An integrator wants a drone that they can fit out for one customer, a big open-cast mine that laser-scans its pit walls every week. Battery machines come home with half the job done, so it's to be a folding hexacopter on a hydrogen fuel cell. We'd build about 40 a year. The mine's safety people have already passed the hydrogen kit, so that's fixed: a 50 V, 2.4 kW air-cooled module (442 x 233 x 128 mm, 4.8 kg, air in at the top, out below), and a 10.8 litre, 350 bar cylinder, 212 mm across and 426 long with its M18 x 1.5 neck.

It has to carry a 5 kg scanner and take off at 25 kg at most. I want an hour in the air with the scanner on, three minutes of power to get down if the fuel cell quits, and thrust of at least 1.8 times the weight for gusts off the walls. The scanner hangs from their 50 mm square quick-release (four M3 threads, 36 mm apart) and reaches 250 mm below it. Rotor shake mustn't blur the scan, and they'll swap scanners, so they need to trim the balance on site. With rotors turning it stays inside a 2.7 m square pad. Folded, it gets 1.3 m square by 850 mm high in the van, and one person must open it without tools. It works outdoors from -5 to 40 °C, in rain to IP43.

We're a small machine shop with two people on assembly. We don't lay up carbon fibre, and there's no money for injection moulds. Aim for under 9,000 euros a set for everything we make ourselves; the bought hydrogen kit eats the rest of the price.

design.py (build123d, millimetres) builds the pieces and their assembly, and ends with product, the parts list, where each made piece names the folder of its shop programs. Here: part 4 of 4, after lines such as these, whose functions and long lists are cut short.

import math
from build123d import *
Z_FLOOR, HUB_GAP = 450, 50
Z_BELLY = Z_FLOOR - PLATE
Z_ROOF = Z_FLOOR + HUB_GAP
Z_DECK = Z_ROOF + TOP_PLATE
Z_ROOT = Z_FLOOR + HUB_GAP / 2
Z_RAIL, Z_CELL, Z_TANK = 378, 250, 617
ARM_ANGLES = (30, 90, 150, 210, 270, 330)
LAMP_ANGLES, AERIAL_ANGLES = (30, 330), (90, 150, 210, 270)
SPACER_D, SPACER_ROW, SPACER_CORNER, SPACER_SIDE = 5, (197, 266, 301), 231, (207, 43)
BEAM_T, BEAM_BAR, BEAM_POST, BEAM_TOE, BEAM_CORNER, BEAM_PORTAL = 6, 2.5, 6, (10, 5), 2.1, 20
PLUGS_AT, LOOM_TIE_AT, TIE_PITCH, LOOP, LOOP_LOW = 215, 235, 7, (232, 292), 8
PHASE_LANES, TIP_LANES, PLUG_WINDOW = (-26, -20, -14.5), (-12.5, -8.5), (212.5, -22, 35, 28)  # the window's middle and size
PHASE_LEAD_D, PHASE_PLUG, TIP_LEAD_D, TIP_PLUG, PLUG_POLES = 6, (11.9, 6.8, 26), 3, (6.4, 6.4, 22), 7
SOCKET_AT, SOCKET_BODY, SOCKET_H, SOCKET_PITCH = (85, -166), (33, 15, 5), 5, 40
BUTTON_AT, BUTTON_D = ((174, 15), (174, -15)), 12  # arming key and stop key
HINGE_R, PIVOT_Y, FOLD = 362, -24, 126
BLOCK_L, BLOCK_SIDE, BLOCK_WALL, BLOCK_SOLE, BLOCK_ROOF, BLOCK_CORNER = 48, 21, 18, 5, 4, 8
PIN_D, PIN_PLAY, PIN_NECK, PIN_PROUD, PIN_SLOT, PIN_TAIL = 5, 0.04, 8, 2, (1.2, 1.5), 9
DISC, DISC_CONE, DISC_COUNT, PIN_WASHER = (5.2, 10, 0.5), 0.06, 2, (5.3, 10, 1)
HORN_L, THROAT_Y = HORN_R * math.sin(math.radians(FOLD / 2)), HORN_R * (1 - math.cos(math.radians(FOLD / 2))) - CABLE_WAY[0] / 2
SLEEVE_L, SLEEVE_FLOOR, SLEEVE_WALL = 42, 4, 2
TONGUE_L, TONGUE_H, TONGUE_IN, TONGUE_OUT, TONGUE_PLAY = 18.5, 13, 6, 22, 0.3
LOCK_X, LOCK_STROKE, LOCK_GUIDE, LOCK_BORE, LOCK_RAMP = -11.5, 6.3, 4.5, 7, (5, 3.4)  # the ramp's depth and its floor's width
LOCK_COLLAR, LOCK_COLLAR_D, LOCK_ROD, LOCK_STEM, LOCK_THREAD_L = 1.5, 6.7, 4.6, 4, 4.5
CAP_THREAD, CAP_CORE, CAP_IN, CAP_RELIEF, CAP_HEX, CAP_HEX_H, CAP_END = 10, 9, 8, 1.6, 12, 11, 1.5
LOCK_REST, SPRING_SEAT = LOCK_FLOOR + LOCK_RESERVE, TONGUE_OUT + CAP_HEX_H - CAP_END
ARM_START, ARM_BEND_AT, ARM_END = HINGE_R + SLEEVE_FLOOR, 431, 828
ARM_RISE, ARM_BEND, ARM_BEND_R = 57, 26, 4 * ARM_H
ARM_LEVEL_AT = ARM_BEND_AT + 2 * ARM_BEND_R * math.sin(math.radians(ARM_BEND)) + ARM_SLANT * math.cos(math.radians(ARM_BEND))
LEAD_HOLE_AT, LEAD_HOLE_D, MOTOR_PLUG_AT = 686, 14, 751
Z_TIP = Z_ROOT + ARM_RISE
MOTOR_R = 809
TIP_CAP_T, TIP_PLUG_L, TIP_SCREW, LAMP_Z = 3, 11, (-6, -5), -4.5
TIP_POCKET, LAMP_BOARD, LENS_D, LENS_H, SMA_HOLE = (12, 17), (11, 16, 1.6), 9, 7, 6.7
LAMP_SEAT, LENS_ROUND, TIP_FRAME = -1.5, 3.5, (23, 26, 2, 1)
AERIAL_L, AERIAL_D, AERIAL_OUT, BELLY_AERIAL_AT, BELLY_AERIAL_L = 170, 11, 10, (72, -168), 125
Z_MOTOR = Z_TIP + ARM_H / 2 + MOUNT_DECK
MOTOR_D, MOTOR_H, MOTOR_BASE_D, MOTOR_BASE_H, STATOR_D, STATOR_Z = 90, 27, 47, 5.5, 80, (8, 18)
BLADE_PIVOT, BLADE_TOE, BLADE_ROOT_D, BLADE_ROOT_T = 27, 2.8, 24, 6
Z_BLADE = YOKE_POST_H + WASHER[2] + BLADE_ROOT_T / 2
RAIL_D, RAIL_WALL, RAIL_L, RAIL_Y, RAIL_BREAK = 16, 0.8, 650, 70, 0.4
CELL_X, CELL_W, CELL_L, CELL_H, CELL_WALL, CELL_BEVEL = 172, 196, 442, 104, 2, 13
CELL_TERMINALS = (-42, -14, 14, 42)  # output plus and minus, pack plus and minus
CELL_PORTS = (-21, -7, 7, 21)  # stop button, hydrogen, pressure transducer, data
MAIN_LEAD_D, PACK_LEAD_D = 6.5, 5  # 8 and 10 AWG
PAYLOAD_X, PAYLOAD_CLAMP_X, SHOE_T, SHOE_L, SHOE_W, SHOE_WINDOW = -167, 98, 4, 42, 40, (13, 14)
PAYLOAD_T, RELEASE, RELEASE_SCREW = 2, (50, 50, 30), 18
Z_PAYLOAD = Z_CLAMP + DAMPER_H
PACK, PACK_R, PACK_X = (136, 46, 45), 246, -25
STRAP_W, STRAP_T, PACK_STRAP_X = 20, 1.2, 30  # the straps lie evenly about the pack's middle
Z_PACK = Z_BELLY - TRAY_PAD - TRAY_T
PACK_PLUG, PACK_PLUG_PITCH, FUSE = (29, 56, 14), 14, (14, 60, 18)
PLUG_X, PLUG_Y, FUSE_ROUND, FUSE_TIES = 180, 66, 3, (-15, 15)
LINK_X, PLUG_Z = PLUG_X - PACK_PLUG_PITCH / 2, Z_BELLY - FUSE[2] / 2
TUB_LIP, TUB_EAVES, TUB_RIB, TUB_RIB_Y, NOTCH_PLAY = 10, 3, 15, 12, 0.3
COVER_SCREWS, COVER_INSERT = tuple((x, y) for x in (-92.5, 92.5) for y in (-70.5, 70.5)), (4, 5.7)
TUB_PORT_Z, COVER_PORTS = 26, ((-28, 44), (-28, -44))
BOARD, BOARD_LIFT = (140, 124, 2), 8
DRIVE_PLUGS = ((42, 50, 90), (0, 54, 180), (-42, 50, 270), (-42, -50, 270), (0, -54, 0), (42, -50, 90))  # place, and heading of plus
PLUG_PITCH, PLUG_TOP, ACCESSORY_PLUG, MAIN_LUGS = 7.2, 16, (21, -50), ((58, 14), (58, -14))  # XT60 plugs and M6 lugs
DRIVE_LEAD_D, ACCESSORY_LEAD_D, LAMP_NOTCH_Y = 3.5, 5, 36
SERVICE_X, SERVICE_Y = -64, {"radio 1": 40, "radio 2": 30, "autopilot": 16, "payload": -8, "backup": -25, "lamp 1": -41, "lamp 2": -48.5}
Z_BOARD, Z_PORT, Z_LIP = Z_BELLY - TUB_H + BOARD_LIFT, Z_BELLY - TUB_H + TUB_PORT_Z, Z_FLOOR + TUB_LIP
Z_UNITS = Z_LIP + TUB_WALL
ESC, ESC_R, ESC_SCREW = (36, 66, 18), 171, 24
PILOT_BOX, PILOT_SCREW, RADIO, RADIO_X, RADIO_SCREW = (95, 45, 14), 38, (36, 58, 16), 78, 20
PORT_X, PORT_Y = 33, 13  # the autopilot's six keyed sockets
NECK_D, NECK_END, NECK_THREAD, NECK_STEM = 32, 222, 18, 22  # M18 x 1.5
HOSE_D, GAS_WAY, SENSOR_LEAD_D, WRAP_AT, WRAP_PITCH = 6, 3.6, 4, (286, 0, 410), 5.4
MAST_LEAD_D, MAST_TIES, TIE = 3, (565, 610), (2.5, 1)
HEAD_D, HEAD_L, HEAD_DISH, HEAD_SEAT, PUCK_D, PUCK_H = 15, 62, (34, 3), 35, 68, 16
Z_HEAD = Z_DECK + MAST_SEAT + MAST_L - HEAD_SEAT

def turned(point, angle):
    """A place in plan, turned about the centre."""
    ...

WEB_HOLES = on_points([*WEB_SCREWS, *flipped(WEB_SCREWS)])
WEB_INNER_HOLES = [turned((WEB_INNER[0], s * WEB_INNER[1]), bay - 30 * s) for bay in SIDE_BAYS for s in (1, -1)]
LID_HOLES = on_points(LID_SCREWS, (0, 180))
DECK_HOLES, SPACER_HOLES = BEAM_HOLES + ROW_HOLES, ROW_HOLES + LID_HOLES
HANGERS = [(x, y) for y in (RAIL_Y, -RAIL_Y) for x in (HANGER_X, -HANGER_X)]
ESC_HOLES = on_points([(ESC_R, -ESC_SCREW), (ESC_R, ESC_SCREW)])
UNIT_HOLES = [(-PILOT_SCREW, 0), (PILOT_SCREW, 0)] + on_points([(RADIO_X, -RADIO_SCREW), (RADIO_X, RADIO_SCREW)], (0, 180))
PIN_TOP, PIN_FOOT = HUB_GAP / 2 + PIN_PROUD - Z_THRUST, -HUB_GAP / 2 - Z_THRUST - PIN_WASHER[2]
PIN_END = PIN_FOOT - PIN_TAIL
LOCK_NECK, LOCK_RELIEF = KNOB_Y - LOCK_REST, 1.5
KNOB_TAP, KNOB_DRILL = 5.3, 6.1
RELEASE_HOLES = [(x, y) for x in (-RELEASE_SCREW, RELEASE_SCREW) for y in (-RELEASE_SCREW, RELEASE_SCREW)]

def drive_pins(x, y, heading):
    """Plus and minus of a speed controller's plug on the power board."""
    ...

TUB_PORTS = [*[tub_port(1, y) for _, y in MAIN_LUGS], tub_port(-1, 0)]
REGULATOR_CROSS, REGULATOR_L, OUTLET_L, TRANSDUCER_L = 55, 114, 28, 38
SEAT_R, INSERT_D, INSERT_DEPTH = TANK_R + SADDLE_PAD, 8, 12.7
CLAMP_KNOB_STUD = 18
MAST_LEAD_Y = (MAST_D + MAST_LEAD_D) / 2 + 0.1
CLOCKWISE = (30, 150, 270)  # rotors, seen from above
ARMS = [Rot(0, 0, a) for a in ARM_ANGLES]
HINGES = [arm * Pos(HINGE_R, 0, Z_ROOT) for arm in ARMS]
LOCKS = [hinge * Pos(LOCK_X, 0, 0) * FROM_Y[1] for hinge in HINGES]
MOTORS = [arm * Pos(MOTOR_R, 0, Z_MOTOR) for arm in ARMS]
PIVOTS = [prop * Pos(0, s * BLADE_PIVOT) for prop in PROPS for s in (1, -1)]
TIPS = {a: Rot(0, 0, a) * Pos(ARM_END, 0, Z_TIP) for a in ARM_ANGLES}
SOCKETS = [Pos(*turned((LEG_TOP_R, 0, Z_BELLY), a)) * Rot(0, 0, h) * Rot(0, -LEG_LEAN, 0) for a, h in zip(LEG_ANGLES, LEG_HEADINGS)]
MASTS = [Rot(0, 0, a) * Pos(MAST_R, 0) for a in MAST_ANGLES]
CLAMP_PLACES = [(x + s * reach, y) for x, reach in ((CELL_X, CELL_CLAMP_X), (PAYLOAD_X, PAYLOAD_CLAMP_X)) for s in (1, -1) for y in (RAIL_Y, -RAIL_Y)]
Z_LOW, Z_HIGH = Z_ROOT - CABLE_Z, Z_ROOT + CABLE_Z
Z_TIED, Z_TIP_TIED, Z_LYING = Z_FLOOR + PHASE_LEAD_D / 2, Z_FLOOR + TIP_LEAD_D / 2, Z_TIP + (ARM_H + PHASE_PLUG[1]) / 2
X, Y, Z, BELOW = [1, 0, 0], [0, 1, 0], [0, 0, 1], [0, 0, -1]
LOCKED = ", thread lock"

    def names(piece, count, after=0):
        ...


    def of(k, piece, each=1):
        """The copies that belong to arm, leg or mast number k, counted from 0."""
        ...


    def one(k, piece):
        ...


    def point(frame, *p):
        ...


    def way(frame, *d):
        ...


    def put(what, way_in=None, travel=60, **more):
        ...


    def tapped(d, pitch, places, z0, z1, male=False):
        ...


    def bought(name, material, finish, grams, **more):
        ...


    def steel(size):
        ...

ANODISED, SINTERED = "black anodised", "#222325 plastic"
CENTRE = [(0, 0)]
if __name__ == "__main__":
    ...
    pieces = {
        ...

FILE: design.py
        "Payload quick release": bought("payload quick-release mount with power and data contacts", "aluminium", ANODISED, 95,
                                        threads=tapped(3, 0.5, RELEASE_HOLES, 0, -8)),
        "Cradle knob": bought("fluted knob 30, M6 x 18 stud with a nylon locking patch", "PA6-GF30", "black plastic", 16, threads=tapped(6, 1, CENTRE, 0, -CLAMP_KNOB_STUD, True)),
        "Cradle insert": bought("heat-set insert M6 x 12.7, 8.7 over its knurl, for an 8 mm hole", "brass", "brass", 2.9, threads=tapped(6, 1, CENTRE, 0, -INSERT_DEPTH)),
        "Cover insert": {"bought": f"INSERT M3x{COVER_INSERT[1]}"},
        "Pivot washer": steel("ISO7089 M5"),
        "Pivot nut": steel("ISO7040 M5"),
        **{name: steel("TAPPING 2.9x9.5") for name in ("Web screw", "Tub screw", "Board screw", "Tray screw", "Grip screw")},
        "Cap screw": steel("TAPPING 2.2x6.5"),
        **{name + LOCKED: steel("ISO7380 M3x8") for name in ("Spacer screw", "Lid screw", "Yoke screw", "Hanger screw", "Payload screw", "Accessory screw")},
        **{name + LOCKED: steel("ISO7380 M3x10") for name in ("Mount screw", "Clamp screw")},
        **{name + LOCKED: steel("ISO4762 M3x12") for name in ("Module screw", "Pinch screw", "Beam screw")},
        "Socket screw" + LOCKED: steel("ISO4762 M4x12"),
        "Arch screw" + LOCKED: steel("ISO4762 M4x8"),
        **{name + LOCKED: steel("ISO7380 M3x6") for name in ("Case screw", "Cover screw", "Damper screw")},
        "Block screw" + LOCKED: steel("ISO7380 M4x8"),
        "Motor screw" + LOCKED: steel("ISO10642 M4x8"),
        "Blade screw" + LOCKED: steel("ISO7380 M5x8"),
        "Root bolt": steel("ISO4762 M3x40"),
        "Leg bolt": steel("ISO7380 M3x35"),
        "Mast bolt": steel("ISO7380 M3x10"),
        "Bracket bolt": steel("ISO7380 M4x12"),
        **{name: steel("ISO10511 M3") for name in ("Root nut", "Mast nut", "Leg nut")},
        "Bracket nut": steel("ISO10511 M4"),
    }
    pieces["Lock pin"]["threads"] = tapped(3, 0.5, CENTRE, LOCK_NECK + LOCK_RELIEF, LOCK_NECK + LOCK_THREAD_L, True)
    pieces["Pivot pin"]["threads"] = tapped(PIN_D, 0.8, CENTRE, PIN_FOOT, PIN_END, True)
    pieces["Lock knob"]["threads"] = tapped(3, 0.5, CENTRE, 0, KNOB_TAP)
    pieces["Lock cap"]["threads"] = tapped(CAP_THREAD, 1, CENTRE, -CAP_RELIEF, -CAP_IN, True)
    pieces["Knuckle"]["threads"] = [{"male": False, "d": CAP_THREAD, "pitch": 1, "from": [LOCK_X, TONGUE_OUT, 0], "to": [LOCK_X, TONGUE_OUT - CAP_IN - 1, 0]}]

    bodies, joints, stops, joins, springs, drives, arm_steps, prop_steps = {"frame": ["Lower plate-1"]}, [], [], [], [], [], [], []
    BLADE_OPEN, AERIAL_LEVEL, NEIGHBOURS_ASIDE = 90 + BLADE_TOE, 90, (110, 65)
    BLADE_SWINGS = (242, 225)  # a blade swings past its open place until it meets the bridge or the yoke
    swivels = {a: f"antenna swivel {AERIAL_ANGLES.index(a) + 1}" for a in AERIAL_ANGLES}

    for k, angle in enumerate(ARM_ANGLES):
        n, hinge = k + 1, HINGES[k]
        out, left, right = way(hinge, 1, 0, 0), way(hinge, 0, 1, 0), way(hinge, 0, -1, 0)
        arm, rotor, lock = f"arm {n}", f"rotor {n}", f"lock {n}"
        block, knuckle, spar, pin, cap, strike = (one(k, p) for p in ("Hinge block", "Knuckle", "Arm", "Lock pin", "Lock cap", "Lock strike"))
        stator = [one(k, p) for p in ("Motor base", "Motor stator", "Motor winding")] + of(k, "Motor bearing outer ring", 2)
        bell = [one(k, p) for p in ("Motor bell", "Motor magnets")] + of(k, "Motor bearing inner ring", 2)
        blades = of(k // 2, "Propeller blade " + ("CW" if angle in CLOCKWISE else "CCW"), 2)
        bushes, washers, blade_pins = of(k, "Hinge bush", 2), of(k, "Friction washer", 4), of(k, "Blade pin", 2)
        mount_screws, cap_screws, motor_screws = of(k, "Mount screw" + LOCKED, 4), of(k, "Cap screw", 2), of(k, "Motor screw" + LOCKED, 4)
        yoke_screws, blade_screws, discs = of(k, "Yoke screw" + LOCKED, 4), of(k, "Blade screw" + LOCKED, 2), of(k, "Blade disc spring", 2)

        if angle in LAMP_ANGLES:
            tip = [one(LAMP_ANGLES.index(angle), p) for p in ("Lamp cap", "Lamp board", "Lamp lens")]
            joins += [[tip[1], tip[0], "glue"], [tip[2], tip[0], "glue"]]
            tip_steps = [put(tip[0]), put(tip[1], way(hinge, -1, 0, 0), 20), put(tip[2], out, 20)]
        else:
            *tip, aerial = [one(AERIAL_ANGLES.index(angle), p) for p in ("Antenna cap", "Antenna socket", "Antenna")]
            joins += [[tip[1], tip[0], "glue"]]
            tip_steps = [put(tip[0]), put([tip[1], aerial], out, 20)]
            bodies[f"antenna {n}"] = [aerial]

        linings, root_ties = of(k, "Knuckle cable bush", 2), [one(k, "Tip root tie"), one(k, "Root tie")]
        joins += [[bush, knuckle, "glue"] for bush in linings] + [[bush, block, "glue"] for bush in of(k, "Block cable bush", 2)]
        bodies[arm] = [knuckle, spar, cap, *bushes, *linings, *root_ties, *tip, *stator, *mount_screws, *cap_screws, *motor_screws,
                       *[one(k, p) for p in ("Lock spring", "Root bolt", "Root nut", "Grommet", "Motor plug", "Tip insert", "Motor mount")]]
        bodies[lock] = [pin, one(k, "Lock knob")]
        bodies[rotor] = [*bell, one(k, "Propeller yoke"), one(k, "Propeller bridge"), *yoke_screws, *blade_pins, *washers, *discs, *blade_screws]
        joins += [[b, knuckle, "glue"] for b in bushes] + [[spar, knuckle, "glue"], [one(k, "Tip insert"), spar, "glue"], [strike, block, "glue"]]
        joins += [[p, one(k, "Propeller yoke"), "glue"] for p in blade_pins]
        joins += [[one(k, p), "Lower plate-1", "tie"] for p in ("Loom tie", "Tip lead tie")] + [[band, bush, "tie"] for band, bush in zip(root_ties, linings)]
        joins += [[one(k, "Motor plug"), spar, "glue"]]  # by the arm's half, on an adhesive pad

        # An arm folds once its lock is drawn, its antenna lies level and its neighbours have made way.
        # The lock holds it open; anywhere else the friction under the disc springs holds it.
        first = {f"lock {(k - i) % 6 + 1}": LOCK_STROKE for i in range(3)} | {f"fold {(k - i - 1) % 6 + 1}": a for i, a in enumerate(NEIGHBOURS_ASIDE)}
        first |= {swivels[a]: AERIAL_LEVEL for a in (angle, ARM_ANGLES[k - 1]) if a in swivels}
        joints += [
            {"name": f"fold {n}", "type": "hinge", "on": "frame", "moves": arm, "at": point(hinge, 0, PIVOT_Y, 0), "axis": BELOW,
             "range": [0, FOLD], "after": first, "holds_by": [pin, strike]},
            {"name": lock, "type": "slide", "on": arm, "moves": lock, "at": point(LOCKS[k], 0, 0, LOCK_REST), "axis": left, "range": [0, LOCK_STROKE]},
            {"name": rotor, "type": "hinge", "on": arm, "moves": rotor, "at": point(MOTORS[k], 0, 0, 0), "axis": BELOW if angle in CLOCKWISE else Z}]
        if angle in swivels:  # the swivel has no stops of its own; level to level is what is used
            joints += [{"name": swivels[angle], "type": "hinge", "on": arm, "moves": f"antenna {n}", "at": point(TIPS[angle], AERIAL_OUT, 0, LAMP_Z),
                        "axis": out, "range": [-AERIAL_LEVEL, AERIAL_LEVEL], "holds_by": [tip[1], aerial]}]
        for i, (side, axis) in enumerate((("a", BELOW), ("b", Z))):
            bodies[f"blade {n}{side}"] = [blades[i]]
            joints += [{"name": f"blade {n}{side}", "type": "hinge", "on": rotor, "moves": f"blade {n}{side}", "at": point(PIVOTS[2 * k + i], 0, 0, Z_BLADE),
                        "axis": axis, "range": [0, BLADE_SWINGS[i if angle in CLOCKWISE else 1 - i]], "holds_by": [washers[2 * i + 1], blades[i]]}]
        stops += [{"joint": f"fold {n}", "at": end, "between": [knuckle, block]} for end in (0, FOLD)]
        stops += [{"joint": lock, "at": 0, "between": [pin, strike]}, {"joint": lock, "at": LOCK_STROKE, "between": [pin, cap]}]
        springs += [{"copy": one(k, "Lock spring"), "from": [lock, point(LOCKS[k], 0, 0, LOCK_REST + LOCK_COLLAR)], "to": [arm, point(LOCKS[k], 0, 0, SPRING_SEAT)]}]
        drives += [{"joint": rotor, "by": [one(k, "Motor stator"), one(k, "Motor bell")], "rated": 1.9, "peak": 2.8, "speed": 3400 * 6, "brake": False}]

        # The leads, with the grommet on them, are drawn through the loose tube and the knuckle, and tied there, before the tube is bonded
        arm_steps += [
            {"group": f"tip {n}", "steps": tip_steps},
            {"group": f"motor {n}", "steps": [put(one(k, "Motor mount")), put(stator + bell, Z), put(motor_screws, BELOW, 30)]},
            {"group": arm, "steps": [
                put(knuckle), put(bushes[0], Z, 20), put(bushes[1], BELOW, 20), put(linings, way(hinge, -1, 0, 0), 30), put(root_ties, in_place="tied"),
                put(spar, out), put(one(k, "Root bolt"), left), put(one(k, "Root nut"), right, 15), put([one(k, "Grommet"), one(k, "Motor plug")], Z, 15),
                put(one(k, "Tip insert"), out), put(f"@motor {n}", Z), put(mount_screws[:2], left, 20), put(mount_screws[2:], right, 20),
                put(f"@tip {n}", out, 30), put(cap_screws[0], left, 20), put(cap_screws[1], right, 20)]},
            put(strike, left, 30), put(of(k, "Block cable bush", 2), out, 30), put(f"@{arm}", out), put(one(k, "Pivot pin"), Z, 70),
            *[put(p, BELOW, 20) for p in (one(k, "Pivot washer"), *of(k, "Disc spring", DISC_COUNT), one(k, "Pivot nut"))],
            put(pin, left, 40), put(one(k, "Lock spring"), left, 30), put(cap, left, 20), put(one(k, "Lock knob"), left, 15)]
        prop_steps += [{"group": f"yoke {n}", "steps": [put(one(k, "Propeller yoke")), put(blade_pins, BELOW, 25)]},
                       put(f"@yoke {n}", Z, 20), put(yoke_screws, Z, 20), put(washers[::2], Z, 20),
                       *[put(b, Z, 40) for b in (blades if angle in CLOCKWISE else blades[::-1])],
                       put(washers[1::2], Z, 20), put(one(k, "Propeller bridge"), Z, 20),
                       put(discs, Z, 20), put(blade_screws, Z, 30)]

    rings = names("Rail hanger", 4) + names("Rail clamp", 8)
    ring_sides = [y for _, y in HANGERS + CLAMP_PLACES]
    joins += [[ring, "Rail-1" if y > 0 else "Rail-2", "clamp"] for ring, y in zip(rings, ring_sides)]
    joins += [[plug, one(k, "Rail"), "press"] for k in range(2) for plug in of(k, "Rail plug", 2)]
    joins += [[insert, "Tub-1", "press"] for insert in names("Cover insert", 4)]
    for k in range(2):
        joins += [[one(k, a), one(k, b), "glue"] for a, b in (("Mast", "Mast foot"), ("Mast head", "Mast"), ("Satellite receiver", "Mast head"))]
        joins += [[one(k, "Cradle insert"), "Cradle-1", "press"], [one(k, "Cylinder boot"), "Hydrogen cylinder-1", "glue"], [one(k, "Saddle pad"), "Cradle-1", "glue"]]
        joins += [[band, one(k, "Mast"), "tie"] for band in of(k, "Mast tie", 2)]
        joins += [[one(k, "Fuse tie"), held, "tie"] for held in ("Pack fuse-1", "Lower plate-1")]
        joins += [[one(k, "Cylinder strap"), held, "tie"] for held in ("Hydrogen cylinder-1", "Cradle-1")]
        joins += [[strap, one(k, held), "tie"] for strap in of(k, "Pack strap", 2) for held in ("Buffer battery", "Pack tray")]

    top_webs, decked = len(WEB_HOLES) + len(WEB_INNER_HOLES), len(DECK_HOLES)
    module = ["Fuel cell shell-1", "Fuel cell controller-1", *[c for p in ("panel", "stack", "fan") for c in names("Fuel cell " + p, 2)]]
    pinch_screws = [[one(i, "Pinch screw" + LOCKED) for i, y in enumerate(ring_sides) if y == side] for side in (RAIL_Y, -RAIL_Y)]
    leg_steps = []
    for k, socket in enumerate(SOCKETS):
        down, left, right = way(socket, 0, 0, -1), way(socket, 0, 1, 0), way(socket, 0, -1, 0)
        leg_steps += [put(one(k, "Leg"), down), {"group": f"foot {k + 1}", "steps": [put(one(k, "Foot")), put(one(k, "Foot ring"), way(socket, 0, 0, 1), 40)]}, put(f"@foot {k + 1}", down),
                      put([one(k, "Leg bolt"), one(k + 4, "Leg bolt")], left), put([one(k, "Leg nut"), one(k + 4, "Leg nut")], right, 15)]

    def threaded(k):
        """A rail with its six rings, slid on one by one."""
        places = sorted((x, ring) for ring, (x, y) in zip(rings, HANGERS + CLAMP_PLACES) if (y > 0) == (k == 0))
        return {"group": f"rail {k + 1}", "steps": [
            put(one(k, "Rail")), *[put(ring, X, RAIL_L / 2 - x + 20) for x, ring in places],
            *[put(plug, end, 20) for plug, end in zip(of(k, "Rail plug", 2), (X, [-1, 0, 0]))]]}

    order = [
        put("Lower plate-1"),
        put(names("Hinge block", 6), Z), put(names("Block screw" + LOCKED, 24, 24), BELOW, 20),
        put(names("Speed controller", 6), Z), put(names("Case screw" + LOCKED, len(ESC_HOLES)), BELOW, 20),
        put(names("Spacer", len(SPACER_HOLES)) + names("Hanger beam", 4), Z), put(names("Spacer screw" + LOCKED, decked + len(LID_HOLES), decked), BELOW, 20),
        put(names("Side web", 6), Z), put(names("Web screw", len(WEB_HOLES), top_webs), BELOW, 20),
        put(names("Leg socket", 4), BELOW), put(names("Socket screw" + LOCKED, 12), Z, 70),
        put(names("Pack tray", 2), BELOW), put(names("Tray screw", 8), Z),
        put("Belly antenna-1", BELOW, 30), put("Belly antenna nut-1", Z),
        {"group": "tub", "steps": [put("Tub-1"), put(names("Cover insert", 4), Z, 20), put("Power board-1", Z), put(names("Board screw", 4), Z)]},
        put("@tub", Z, 100), put(names("Tub screw", 4), BELOW, 20),
        *[put(one(6 + i, "Grommet"), way(port, 0, 0, 1), 15) for i, port in enumerate(TUB_PORTS)],
        *leg_steps,
        # The rails are dressed on the bench, where a straight driver reaches the arch screws, and go up under the hub with module and payload mount
        threaded(0), threaded(1),
        {"group": "payload mount", "steps": [
            put("Payload plate-1"), put("Payload quick release-1", BELOW), put(names("Payload screw" + LOCKED, 4), Z, 20),
            *[step for k in range(4) for step in (
                {"group": f"shoe {k + 1}", "steps": [put(one(k, "Damper shoe")), put(of(k, "Damper", 2), Z, 20)]},
                put(f"@shoe {k + 1}", BELOW, 30), put(of(k, "Damper screw" + LOCKED, 2), Z, 20))]]},
        {"group": "module", "steps": [put(module), put(names("Module arch", 2), Z), put(names("Module screw" + LOCKED, 4), Z)]},
        {"group": "undercarriage", "steps": [
            put("Module plate-1"), put("Cord grip-1", Z), put(names("Grip screw", 2), BELOW, 20), put("@rail 1", Z), put("@rail 2", Z),
            put(names("Clamp screw" + LOCKED, 8), BELOW, 20), put("@payload mount", BELOW), put(names("Clamp screw" + LOCKED, 8, 8), BELOW, 20),
            put("@module", BELOW, 80), put(names("Arch screw" + LOCKED, 4), Z, 60)]},
        put("@undercarriage", BELOW, 100), put(names("Hanger screw" + LOCKED, 8) + names("Beam screw" + LOCKED, 4), Z),
        put(pinch_screws[0], Y, 20), put(pinch_screws[1], [0, -1, 0], 20),
        put("Cord grip bar-1", [0, -1, 0], 20), put(names("Grip screw", 3, 2), [0, -1, 0], 20),
        put(["Pack fuse-1", *names("Pack plug", 2)], BELOW, 30),  # one half of each plug comes later, on its pack
        *arm_steps, put(names("Phase plug", 6) + names("Tip plug", 6), Z), put(names("Loom tie", 6) + names("Tip lead tie", 6) + names("Fuse tie", 2), in_place="tied"),
        {"group": "avionics", "steps": [
            put("Tub cover-1"), put(names("Grommet", len(COVER_PORTS), 6 + len(TUB_PORTS)), Z, 15), put(["Autopilot-1", *names("Radio", 2)], Z),
            put(names("Case screw" + LOCKED, len(UNIT_HOLES), len(ESC_HOLES)), BELOW, 20)]},
        put("@avionics", Z, 80), put(names("Cover screw" + LOCKED, 4), Z),
        {"group": "deck", "steps": [
            put("Top plate-1"), put(names("Cradle bracket", 2) + names("Mast foot", 2), Z),
            put(names("Bracket bolt", 4) + names("Mast bolt", 4), Z, 30), put(names("Bracket nut", 4) + names("Mast nut", 4), BELOW, 20),
            put("Accessory socket-1", BELOW, 20), put(names("Accessory screw" + LOCKED, 2), Z, 20),
            put(names("Push button", 2), Z, 40), put(names("Push button nut", 2), BELOW, 30)]},
        put("@deck", Z), put(names("Block screw" + LOCKED, 24) + names("Spacer screw" + LOCKED, decked) + names("Web screw", top_webs), Z, 20),
        put("Hatch lid-1", Z), put(names("Lid screw" + LOCKED, 4), Z, 20),
        put(names("Buffer battery", 2), BELOW), put(names("Pack strap", 4), in_place="tied"),
        {"group": "cradle", "steps": [put("Cradle-1"), put("Cradle insert-1", Y, 20), put("Cradle insert-2", [0, -1, 0], 20), put(names("Saddle pad", 2), Z, 130)]},
        put("@cradle", Z, 80), put("Cradle knob-1", Y, 25), put("Cradle knob-2", [0, -1, 0], 25),
        {"group": "cylinder", "steps": [put(["Hydrogen cylinder-1", "Cylinder liner-1", *names("Cylinder boot", 2)]), put("Regulator-1", X, 30)]},
        put("@cylinder", Z, 150), put(names("Cylinder strap", 2), in_place="tied"),
        put(names("Mast", 2), Z), put(names("Mast head", 2), Z), put(names("Satellite receiver", 2), Z),
        put([*names("Mast tie", 4), "Hose wrap-1"], in_place="tied"),
        *prop_steps]

    # Supply
    #   50 V bus: fuel cell module, 49 A lasting; with the packs on its hybrid port, 163 A for moments; 8 AWG to the power board's 250 A terminals.
    #   Three surge diodes hold the bus under 72 V at 75 A; the converters bear 100 V, the speed controllers 80. These freewheel, and feed nothing back.
    #   Packs: two 6S in series, up to 120 A for moments, each on an anti-spark plug; a slow 100 A fuse lies in the link between the plugs.
    #   5.3 V, 1.25 A, twice: converters on the power board; one for the autopilot, one for its backup input and, through a fuse, the two lamps.
    #   12 V, 1.25 A: converter on the power board, for the two radios. 24 V, 1 A, twice: converters on the power board, for the payload's mount and camera.
    #   50 V accessory socket: from the bus through a 15 A fuse.
    # Loads
    #   Each motor (at peak 29 A in its phases, 25 A from the bus): its 60 A speed controller, fed by a 14 AWG pair from an XT60 plug;
    #   three thin-wall FEP 14 AWG phases, 2.4 mm each, in a 6 mm braid, by a plug in the hub, through the hinge's lower window and by a plug at the motor;
    #   throttle and telemetry from the autopilot. No encoders and no brakes.
    #   Lamps and antennas: a two-core or coaxial lead, by a plug and through the hinge's upper window. Satellite receivers: CAN leads down the masts.
    #   Bus current and voltage: shunts on the power board, read by the autopilot through its six-core supply lead.
    #   Pressure transducer, gas valves and fans: the module's own controller, which reports to the autopilot.
    #   Stopping: the rotors are started and stopped from the remote, outside their ring; a lost link stops them on the ground.
    #   The two latching keys are worked with the rotors at rest: the arming key lets the remote start them;
    #   the stop key makes the module open its output, which cuts all drives, and shut its gas valve. The remote can do the same.
    RED, BLACK, BRAID, FREE_BEND = "#e8452c rubber", "black rubber", "#1a1a1b rubber", 20
    Z_LOOM, Z_PLUGS, Z_CASES, Z_RISERS, Z_OVER = Z_BELLY - 10, Z_BOARD + BOARD[2], Z_UNITS + 4, Z_UNITS + 12, Z_UNITS + 23
    Z_SOCKETS, Z_TERMINALS = Z_UNITS + PILOT_BOX[2] - 3, Z_CELL + CELL_H / 2 + 8
    KNEE, Z_CREST, Z_FOLD = ARM_BEND_R * math.tan(math.radians(ARM_BEND / 2)), Z_ROOF - PHASE_LEAD_D / 2 - 0.2, Z_FLOOR + 21
    CROSS_X, FRONT_X, PACK_END, SIDE_Y = NECK_END + REGULATOR_CROSS, CELL_X + CELL_W / 2 + 6, PACK_X + PACK[0] / 2, PILOT_BOX[1] / 2
    ESC_IN, ESC_OUT, (NEAR, FAR) = ESC_R - ESC[0] / 2, ESC_R + ESC[0] / 2, LOOP

    def via(*corners, frame=Location(), body="frame"):
        return [(body, (frame * Pos(*corner)).position) for corner in corners]

    def cable(d, finish, stations, bend=3.5):
        """Runs straight between its stations, and bends at each with a radius of so many diameters."""
        runs = [b - a for (_, a), (_, b) in zip(stations, stations[1:])]
        room = [run.length * (0.95 if run is runs[0] or run is runs[-1] else 0.49) for run in runs]
        through = [(*stations[0], runs[0])]
        for i, (body, corner) in enumerate(stations[1:-1]):
            ease = min(bend * d * math.tan(math.radians(runs[i].get_angle(runs[i + 1]) / 2)), room[i], room[i + 1])
            ends = [(body, corner - runs[i].normalized() * ease, runs[i]), (body, corner + runs[i + 1].normalized() * ease, runs[i + 1])]
            through += ends if ease > 1 else [(body, corner, runs[i] + runs[i + 1])]
        through += [(*stations[-1], runs[-1])]
        return {"d": d, "finish": finish, "through": [[body, [round(v, 2) for v in p], [round(v, 3) for v in run.normalized()]] for body, p, run in through]}

    def into_arm(k, d, finish, source, lane, loop, z, *corners):
        """Two leads: from the source to a plug; from the plug under its tie, round its loop, through the hinge's window at the height z, and on along the arm."""
        tied, y = (lane, Z_FLOOR + d / 2), THROAT_Y + d / 2
        inner = via((PLUGS_AT + PLUG_POLES, *tied), *loop, (HINGE_R - BLOCK_L - 6, loop[-1][1], z), (HINGE_R - BLOCK_WALL - 10, y, z), (HINGE_R - 2, y, z), frame=ARMS[k])
        outer = via((ARM_START + 1, y, z), (HINGE_R + SLEEVE_L + 6, y, z), *corners, frame=ARMS[k], body=f"arm {k + 1}")
        return cable(d, finish, source + via((PLUGS_AT - PLUG_POLES, *tied), frame=ARMS[k])), cable(d, finish, inner + outer)

    def to_tip(source, angle, end):
        k, z, (first, second), turn = ARM_ANGLES.index(angle), Z_TIP + LAMP_Z, TIP_LANES, FAR - PHASE_LEAD_D * 3
        source += via((ESC_IN - 25, first, Z_HIGH + 4), (ESC_OUT - 6, first, Z_HIGH + 4), (ESC_OUT + 7, first, Z_TIP_TIED), frame=ARMS[k])
        loop = ((LOOM_TIE_AT + 6, first, Z_TIP_TIED), (LOOM_TIE_AT + 19, second, Z_TIP_TIED), (turn, second, Z_TIP_TIED), (turn, second, Z_FOLD),
                (NEAR, second, Z_FOLD), (NEAR, second, Z_HIGH + 3))
        return into_arm(k, TIP_LEAD_D, BLACK, source, first, loop, Z_HIGH,
                        (ARM_BEND_AT + KNEE, 5, Z_ROOT + 3), (ARM_LEVEL_AT - KNEE, 7, Z_TIP), (770, 7, z), (800, 0, z), (ARM_END + end, 0, z))

    def to_motor(k):
        first, second, third = PHASE_LANES
        loop = ((FAR, first, Z_TIED), (FAR, second, Z_CREST), (NEAR, second, Z_CREST), (NEAR, third, Z_FLOOR + LOOP_LOW))
        tail = via((MOTOR_PLUG_AT + PLUG_POLES, 0, Z_LYING), (MOTOR_R - MOTOR_D / 2 + 8, 0, Z_LYING), (MOTOR_R - MOTOR_BASE_D / 2, 0, Z_MOTOR + 1.5), frame=ARMS[k], body=f"arm {k + 1}")
        return *into_arm(k, PHASE_LEAD_D, BRAID, via((ESC_OUT, first, Z_TIED), frame=ARMS[k]), first, loop, Z_LOW,
                         (ARM_BEND_AT + KNEE, -3, Z_ROOT - 2), (ARM_LEVEL_AT - KNEE, -3, Z_TIP - 2), (LEAD_HOLE_AT - 17, 0, Z_TIP - 12), (LEAD_HOLE_AT + 9, 0, Z_TIP + 34),
                         (LEAD_HOLE_AT + 42, 0, Z_LYING), (MOTOR_PLUG_AT - PLUG_POLES, 0, Z_LYING)), cable(PHASE_LEAD_D, BRAID, tail)

    def return_cord(k):
        """Shock cord from the innermost post round both loops: 70 mm when free, 90 as drawn, 126 folded. As the arm opens it draws the leads back"""
        post, behind = (SPACER_ROW[0] + 1, -BEAM_T / 2 - 0.8, Z_ROOT + 4), NEAR + PHASE_LEAD_D / 2 + 1.2
        return cable(1.5, BLACK, via(post, (behind, PHASE_LANES[0], post[2]), (behind, -5, post[2]), (post[0] + 2, *post[1:]), frame=ARMS[k]))

    def notched(d):
        """The height of a lead in its notch of the tub's lip."""
        return Z_LIP - (d + NOTCH_PLAY) / 2

    def from_service(plug, *corners, z=Z_LOOM):
        return via((SERVICE_X, SERVICE_Y[plug], Z_PLUGS + 7), (SERVICE_X, SERVICE_Y[plug], z), *corners)

    def up_through(port, angle, z=Z_RISERS):
        """One of three leads that share a grommet of the tub's cover."""
        place = tuple(Vector(COVER_PORTS[port]) + Vector(turned((1.74, 0), angle)))[:2]
        return (*place, Z_LOOM), (*place, z)

    def to_module(port, *corners):
        return via(*corners, (FRONT_X + 32, CELL_PORTS[port], Z_CELL + 60), (FRONT_X + 32, CELL_PORTS[port], Z_CELL), (FRONT_X, CELL_PORTS[port], Z_CELL))

    def wrapped(side):
        return [point(Pos(WRAP_AT), 0, side * WRAP_PITCH / 2, z) for z in (STRAP_W, -STRAP_W)]

    def from_pack(s, across, *corners):
        return [(PACK_END, s * (PACK_R + across), Z_PACK - 40), (PACK_END + 20, s * (PACK_R + across - 2), Z_PACK - 50), *[(x, s * y, z) for x, y, z in corners]]

    terminals, series_link = [CELL_X + x for x in CELL_TERMINALS], ((105, 203, 385), (150, 156, 395), (LINK_X, 126, PLUG_Z), (LINK_X, PLUG_Y, PLUG_Z), (LINK_X, FUSE[1] / 2, PLUG_Z))
    cables = [
        cable(HOSE_D, BLACK, to_module(1, (CROSS_X, 0, Z_TANK - OUTLET_L), (CROSS_X, 0, 565), (CROSS_X, -14, 520), *wrapped(-1)), FREE_BEND),
        cable(SENSOR_LEAD_D, BLACK, to_module(2, (CROSS_X, TRANSDUCER_L, Z_TANK), (CROSS_X, 88, Z_TANK + 18), (CROSS_X, 88, Z_TANK - 18), (CROSS_X, 10, 575),
                                              (CROSS_X, -6, 520), *wrapped(1)), FREE_BEND),
        cable(3, BLACK, to_module(0, (*BUTTON_AT[1], Z_DECK - 23), (*BUTTON_AT[1], Z_DECK - 35), (205, -8, 470), (250, -8, 470))),
        cable(3, BLACK, to_module(3, (PORT_X, 0, Z_SOCKETS), (PORT_X, 0, Z_OVER), (185, 0, Z_OVER), (250, 10, Z_ROOT))),
        cable(2, BLACK, via((*BUTTON_AT[0], Z_DECK - 23), (*BUTTON_AT[0], Z_DECK - 32), (110, PORT_Y, Z_OVER), (PORT_X, PORT_Y, Z_OVER), (PORT_X, PORT_Y, Z_SOCKETS))),
        *[cable(PACK_LEAD_D, BLACK, via(*from_pack(s, -18, *series_link)), FREE_BEND) for s in (1, -1)],
        cable(ACCESSORY_LEAD_D, BRAID, via((*ACCESSORY_PLUG, Z_PLUGS + PLUG_TOP), *[(ACCESSORY_PLUG[0], y, notched(ACCESSORY_LEAD_D)) for y in (ACCESSORY_PLUG[1], -102)],
                                           (*SOCKET_AT, Z_ROOT - 5), (*SOCKET_AT, Z_ROOF - 6))),
        cable(2, BLACK, via((*BELLY_AERIAL_AT, Z_BELLY + 8), (*BELLY_AERIAL_AT, Z_RISERS), (40, -110, Z_RISERS), (8, -60, Z_CASES + 3), (8, -SIDE_Y, Z_CASES + 3))),
        cable(3, BLACK, from_service("autopilot", *up_through(0, 270), (COVER_PORTS[0][0], SIDE_Y, Z_RISERS))),
        cable(3, BLACK, from_service("backup", *up_through(1, 30), (COVER_PORTS[1][0] + 2, -SIDE_Y, Z_RISERS))),
        cable(3, BLACK, via((SERVICE_X, SERVICE_Y["payload"], Z_PLUGS + 4), (SERVICE_X, SERVICE_Y["payload"], Z_PORT), (-84, -1.6, Z_PORT), (PAYLOAD_X, -1.6, Z_PORT),
                            (PAYLOAD_X, -1.6, Z_PAYLOAD))),
        cable(3, BLACK, via((-PORT_X, -PORT_Y, Z_SOCKETS), (-PORT_X, -PORT_Y, Z_OVER), *up_through(1, 150, Z_OVER)[::-1], (-50, 1.6, Z_LOOM), (-80, 1.6, Z_PORT),
                            (PAYLOAD_X, 1.6, Z_PORT), (PAYLOAD_X, 1.6, Z_PAYLOAD)))]
    for i, (s, colour) in enumerate(((1, RED), (-1, BLACK))):
        lug, x, mast, notch = MAIN_LUGS[i], s * RADIO_X, MASTS[i], s * LAMP_NOTCH_Y
        cables += [
            cable(MAIN_LEAD_D, colour, via((terminals[i], 0, Z_TERMINALS), (terminals[i], 0, Z_RAIL), (terminals[i], lug[1], Z_PORT), (80, lug[1], Z_PORT), (*lug, Z_PLUGS + 10))),
            cable(PACK_LEAD_D, colour, via(*from_pack(-s, 16, (95, 222, 377), (128, 180, 377), (166, 150, 390), *[(LINK_X + PACK_PLUG_PITCH, y, PLUG_Z) for y in (126, 8)]),
                                           (terminals[2 + i], 0, Z_RAIL), (terminals[2 + i], 0, Z_TERMINALS)), FREE_BEND),
            cable(3, BLACK, from_service(f"radio {i + 1}", *up_through(0, 90 - s * 60), (x, COVER_PORTS[0][1] + 5, Z_RISERS), (x, RADIO[1] / 2, Z_RISERS))),
            cable(3, BLACK, via((s * PILOT_BOX[0] / 2, 0, Z_CASES + 3), (x - s * RADIO[0] / 2, 0, Z_CASES + 3))),
            *to_tip(from_service(f"lamp {i + 1}", (10, notch, Z_LOOM - 4), (80, notch, Z_LOOM - 4), *[(u, notch, notched(TIP_LEAD_D)) for u in (80, 116)],
                                 (116, notch, Z_HIGH + 4), z=Z_LOOM - 4), LAMP_ANGLES[i], LAMP_SEAT - LAMP_BOARD[2]),
            cable(MAST_LEAD_D, BLACK, via((0, 21, Z_HEAD + HEAD_L), (0, 15, Z_HEAD + 2), (0, MAST_LEAD_Y, MAST_TIES[1] + 8), (0, MAST_LEAD_Y, MAST_TIES[0] - 8),
                                          (3, 30, Z_DECK + 20), (3, 30, Z_OVER), (-48, 22, Z_OVER), frame=mast)
                  + via((-s * PORT_X, s * PORT_Y, Z_OVER), (-s * PORT_X, s * PORT_Y, Z_SOCKETS)))]
    for angle, (sx, sy) in zip(AERIAL_ANGLES, ((1, 1), (-1, 1), (-1, -1), (1, -1))):
        port = RADIO_X + RADIO[0] / 2
        cables += to_tip(via((sx * port, sy * 20, Z_CASES + 3), (sx * (port + 13), sy * 20, Z_CASES + 3), (sx * (port + 13), sy * 24, Z_HIGH + 4)), angle, -5)
    for k, (arm, (x, y, heading)) in enumerate(zip(ARMS, DRIVE_PLUGS)):
        sx, sy, z = math.copysign(1, x), math.copysign(1, y), notched(DRIVE_LEAD_D)
        for (u, v), colour in zip(drive_pins(x, y, heading), (RED, BLACK)):
            beyond = (sx * 120, v, z) if x else (u, sy * 120, z)
            across = turned(beyond, -ARM_ANGLES[k])[1]
            cables += [cable(DRIVE_LEAD_D, colour, via((u, v, Z_PLUGS + PLUG_TOP), (u, v, z), beyond) + via((ESC_IN, across, z), frame=arm))]
        signal = ((sx * 18, sy * SIDE_Y, Z_CASES), (sx * 18, sy * 32, Z_CASES), (sx * 122, sy * 32, Z_CASES)) if x else ((sy * 14, sy * SIDE_Y, Z_CASES), (sy * 14, sy * 90, Z_CASES))
        cables += [cable(2, BLACK, via(*signal) + via((ESC_IN, -28 * sx * sy if x else -14, Z_FLOOR + 12), frame=arm)), *to_motor(k), return_cord(k)]

    def every(joint, value):
        return {f"{joint} {n}": value for n in range(1, 7)}

    show = [
        {"move": {**every("lock", LOCK_STROKE), **{s: AERIAL_LEVEL for s in swivels.values()}}, "seconds": 0.4},
        {"move": every("fold", FOLD), "seconds": 1.3},
        {"move": every("fold", 0), "seconds": 1.3},
        {"move": {**every("lock", 0), **{s: 0 for s in swivels.values()}}, "seconds": 0.4},
        {"move": {f"blade {n}{side}": BLADE_OPEN for n in range(1, 7) for side in "ab"}, "seconds": 0.8},
        {"light": True, "move": every("rotor", 1800), "seconds": 2.6, "steady": True}]

    product = {
        "name": "Folding hydrogen fuel cell hexacopter drone", "yearly": 40,
        "pieces": pieces, "bodies": bodies, "joins": joins, "joints": joints, "stops": stops, "springs": springs, "drives": drives,
        "cables": cables, "order": order, "show": show, "balances": True,
        "tools": [{"on": "Payload quick release-1", "at": [PAYLOAD_X, 0, Z_PAYLOAD - RELEASE[2]], "payload_kg": 5}],
        "carries": [{"on": ["Payload quick release-1"], "newtons": 49}],
        "spec": {"grams": 19100,
                 "volts": 48, "watts": 2400, "ip": 43, "use": "aircraft, outdoor", "celsius": [-5, 40], "rpm": 2500,
                 "loads": [{"on": "Motor base-1", "newtons": 84, "way": Z}]}}  # one rotor at full throttle
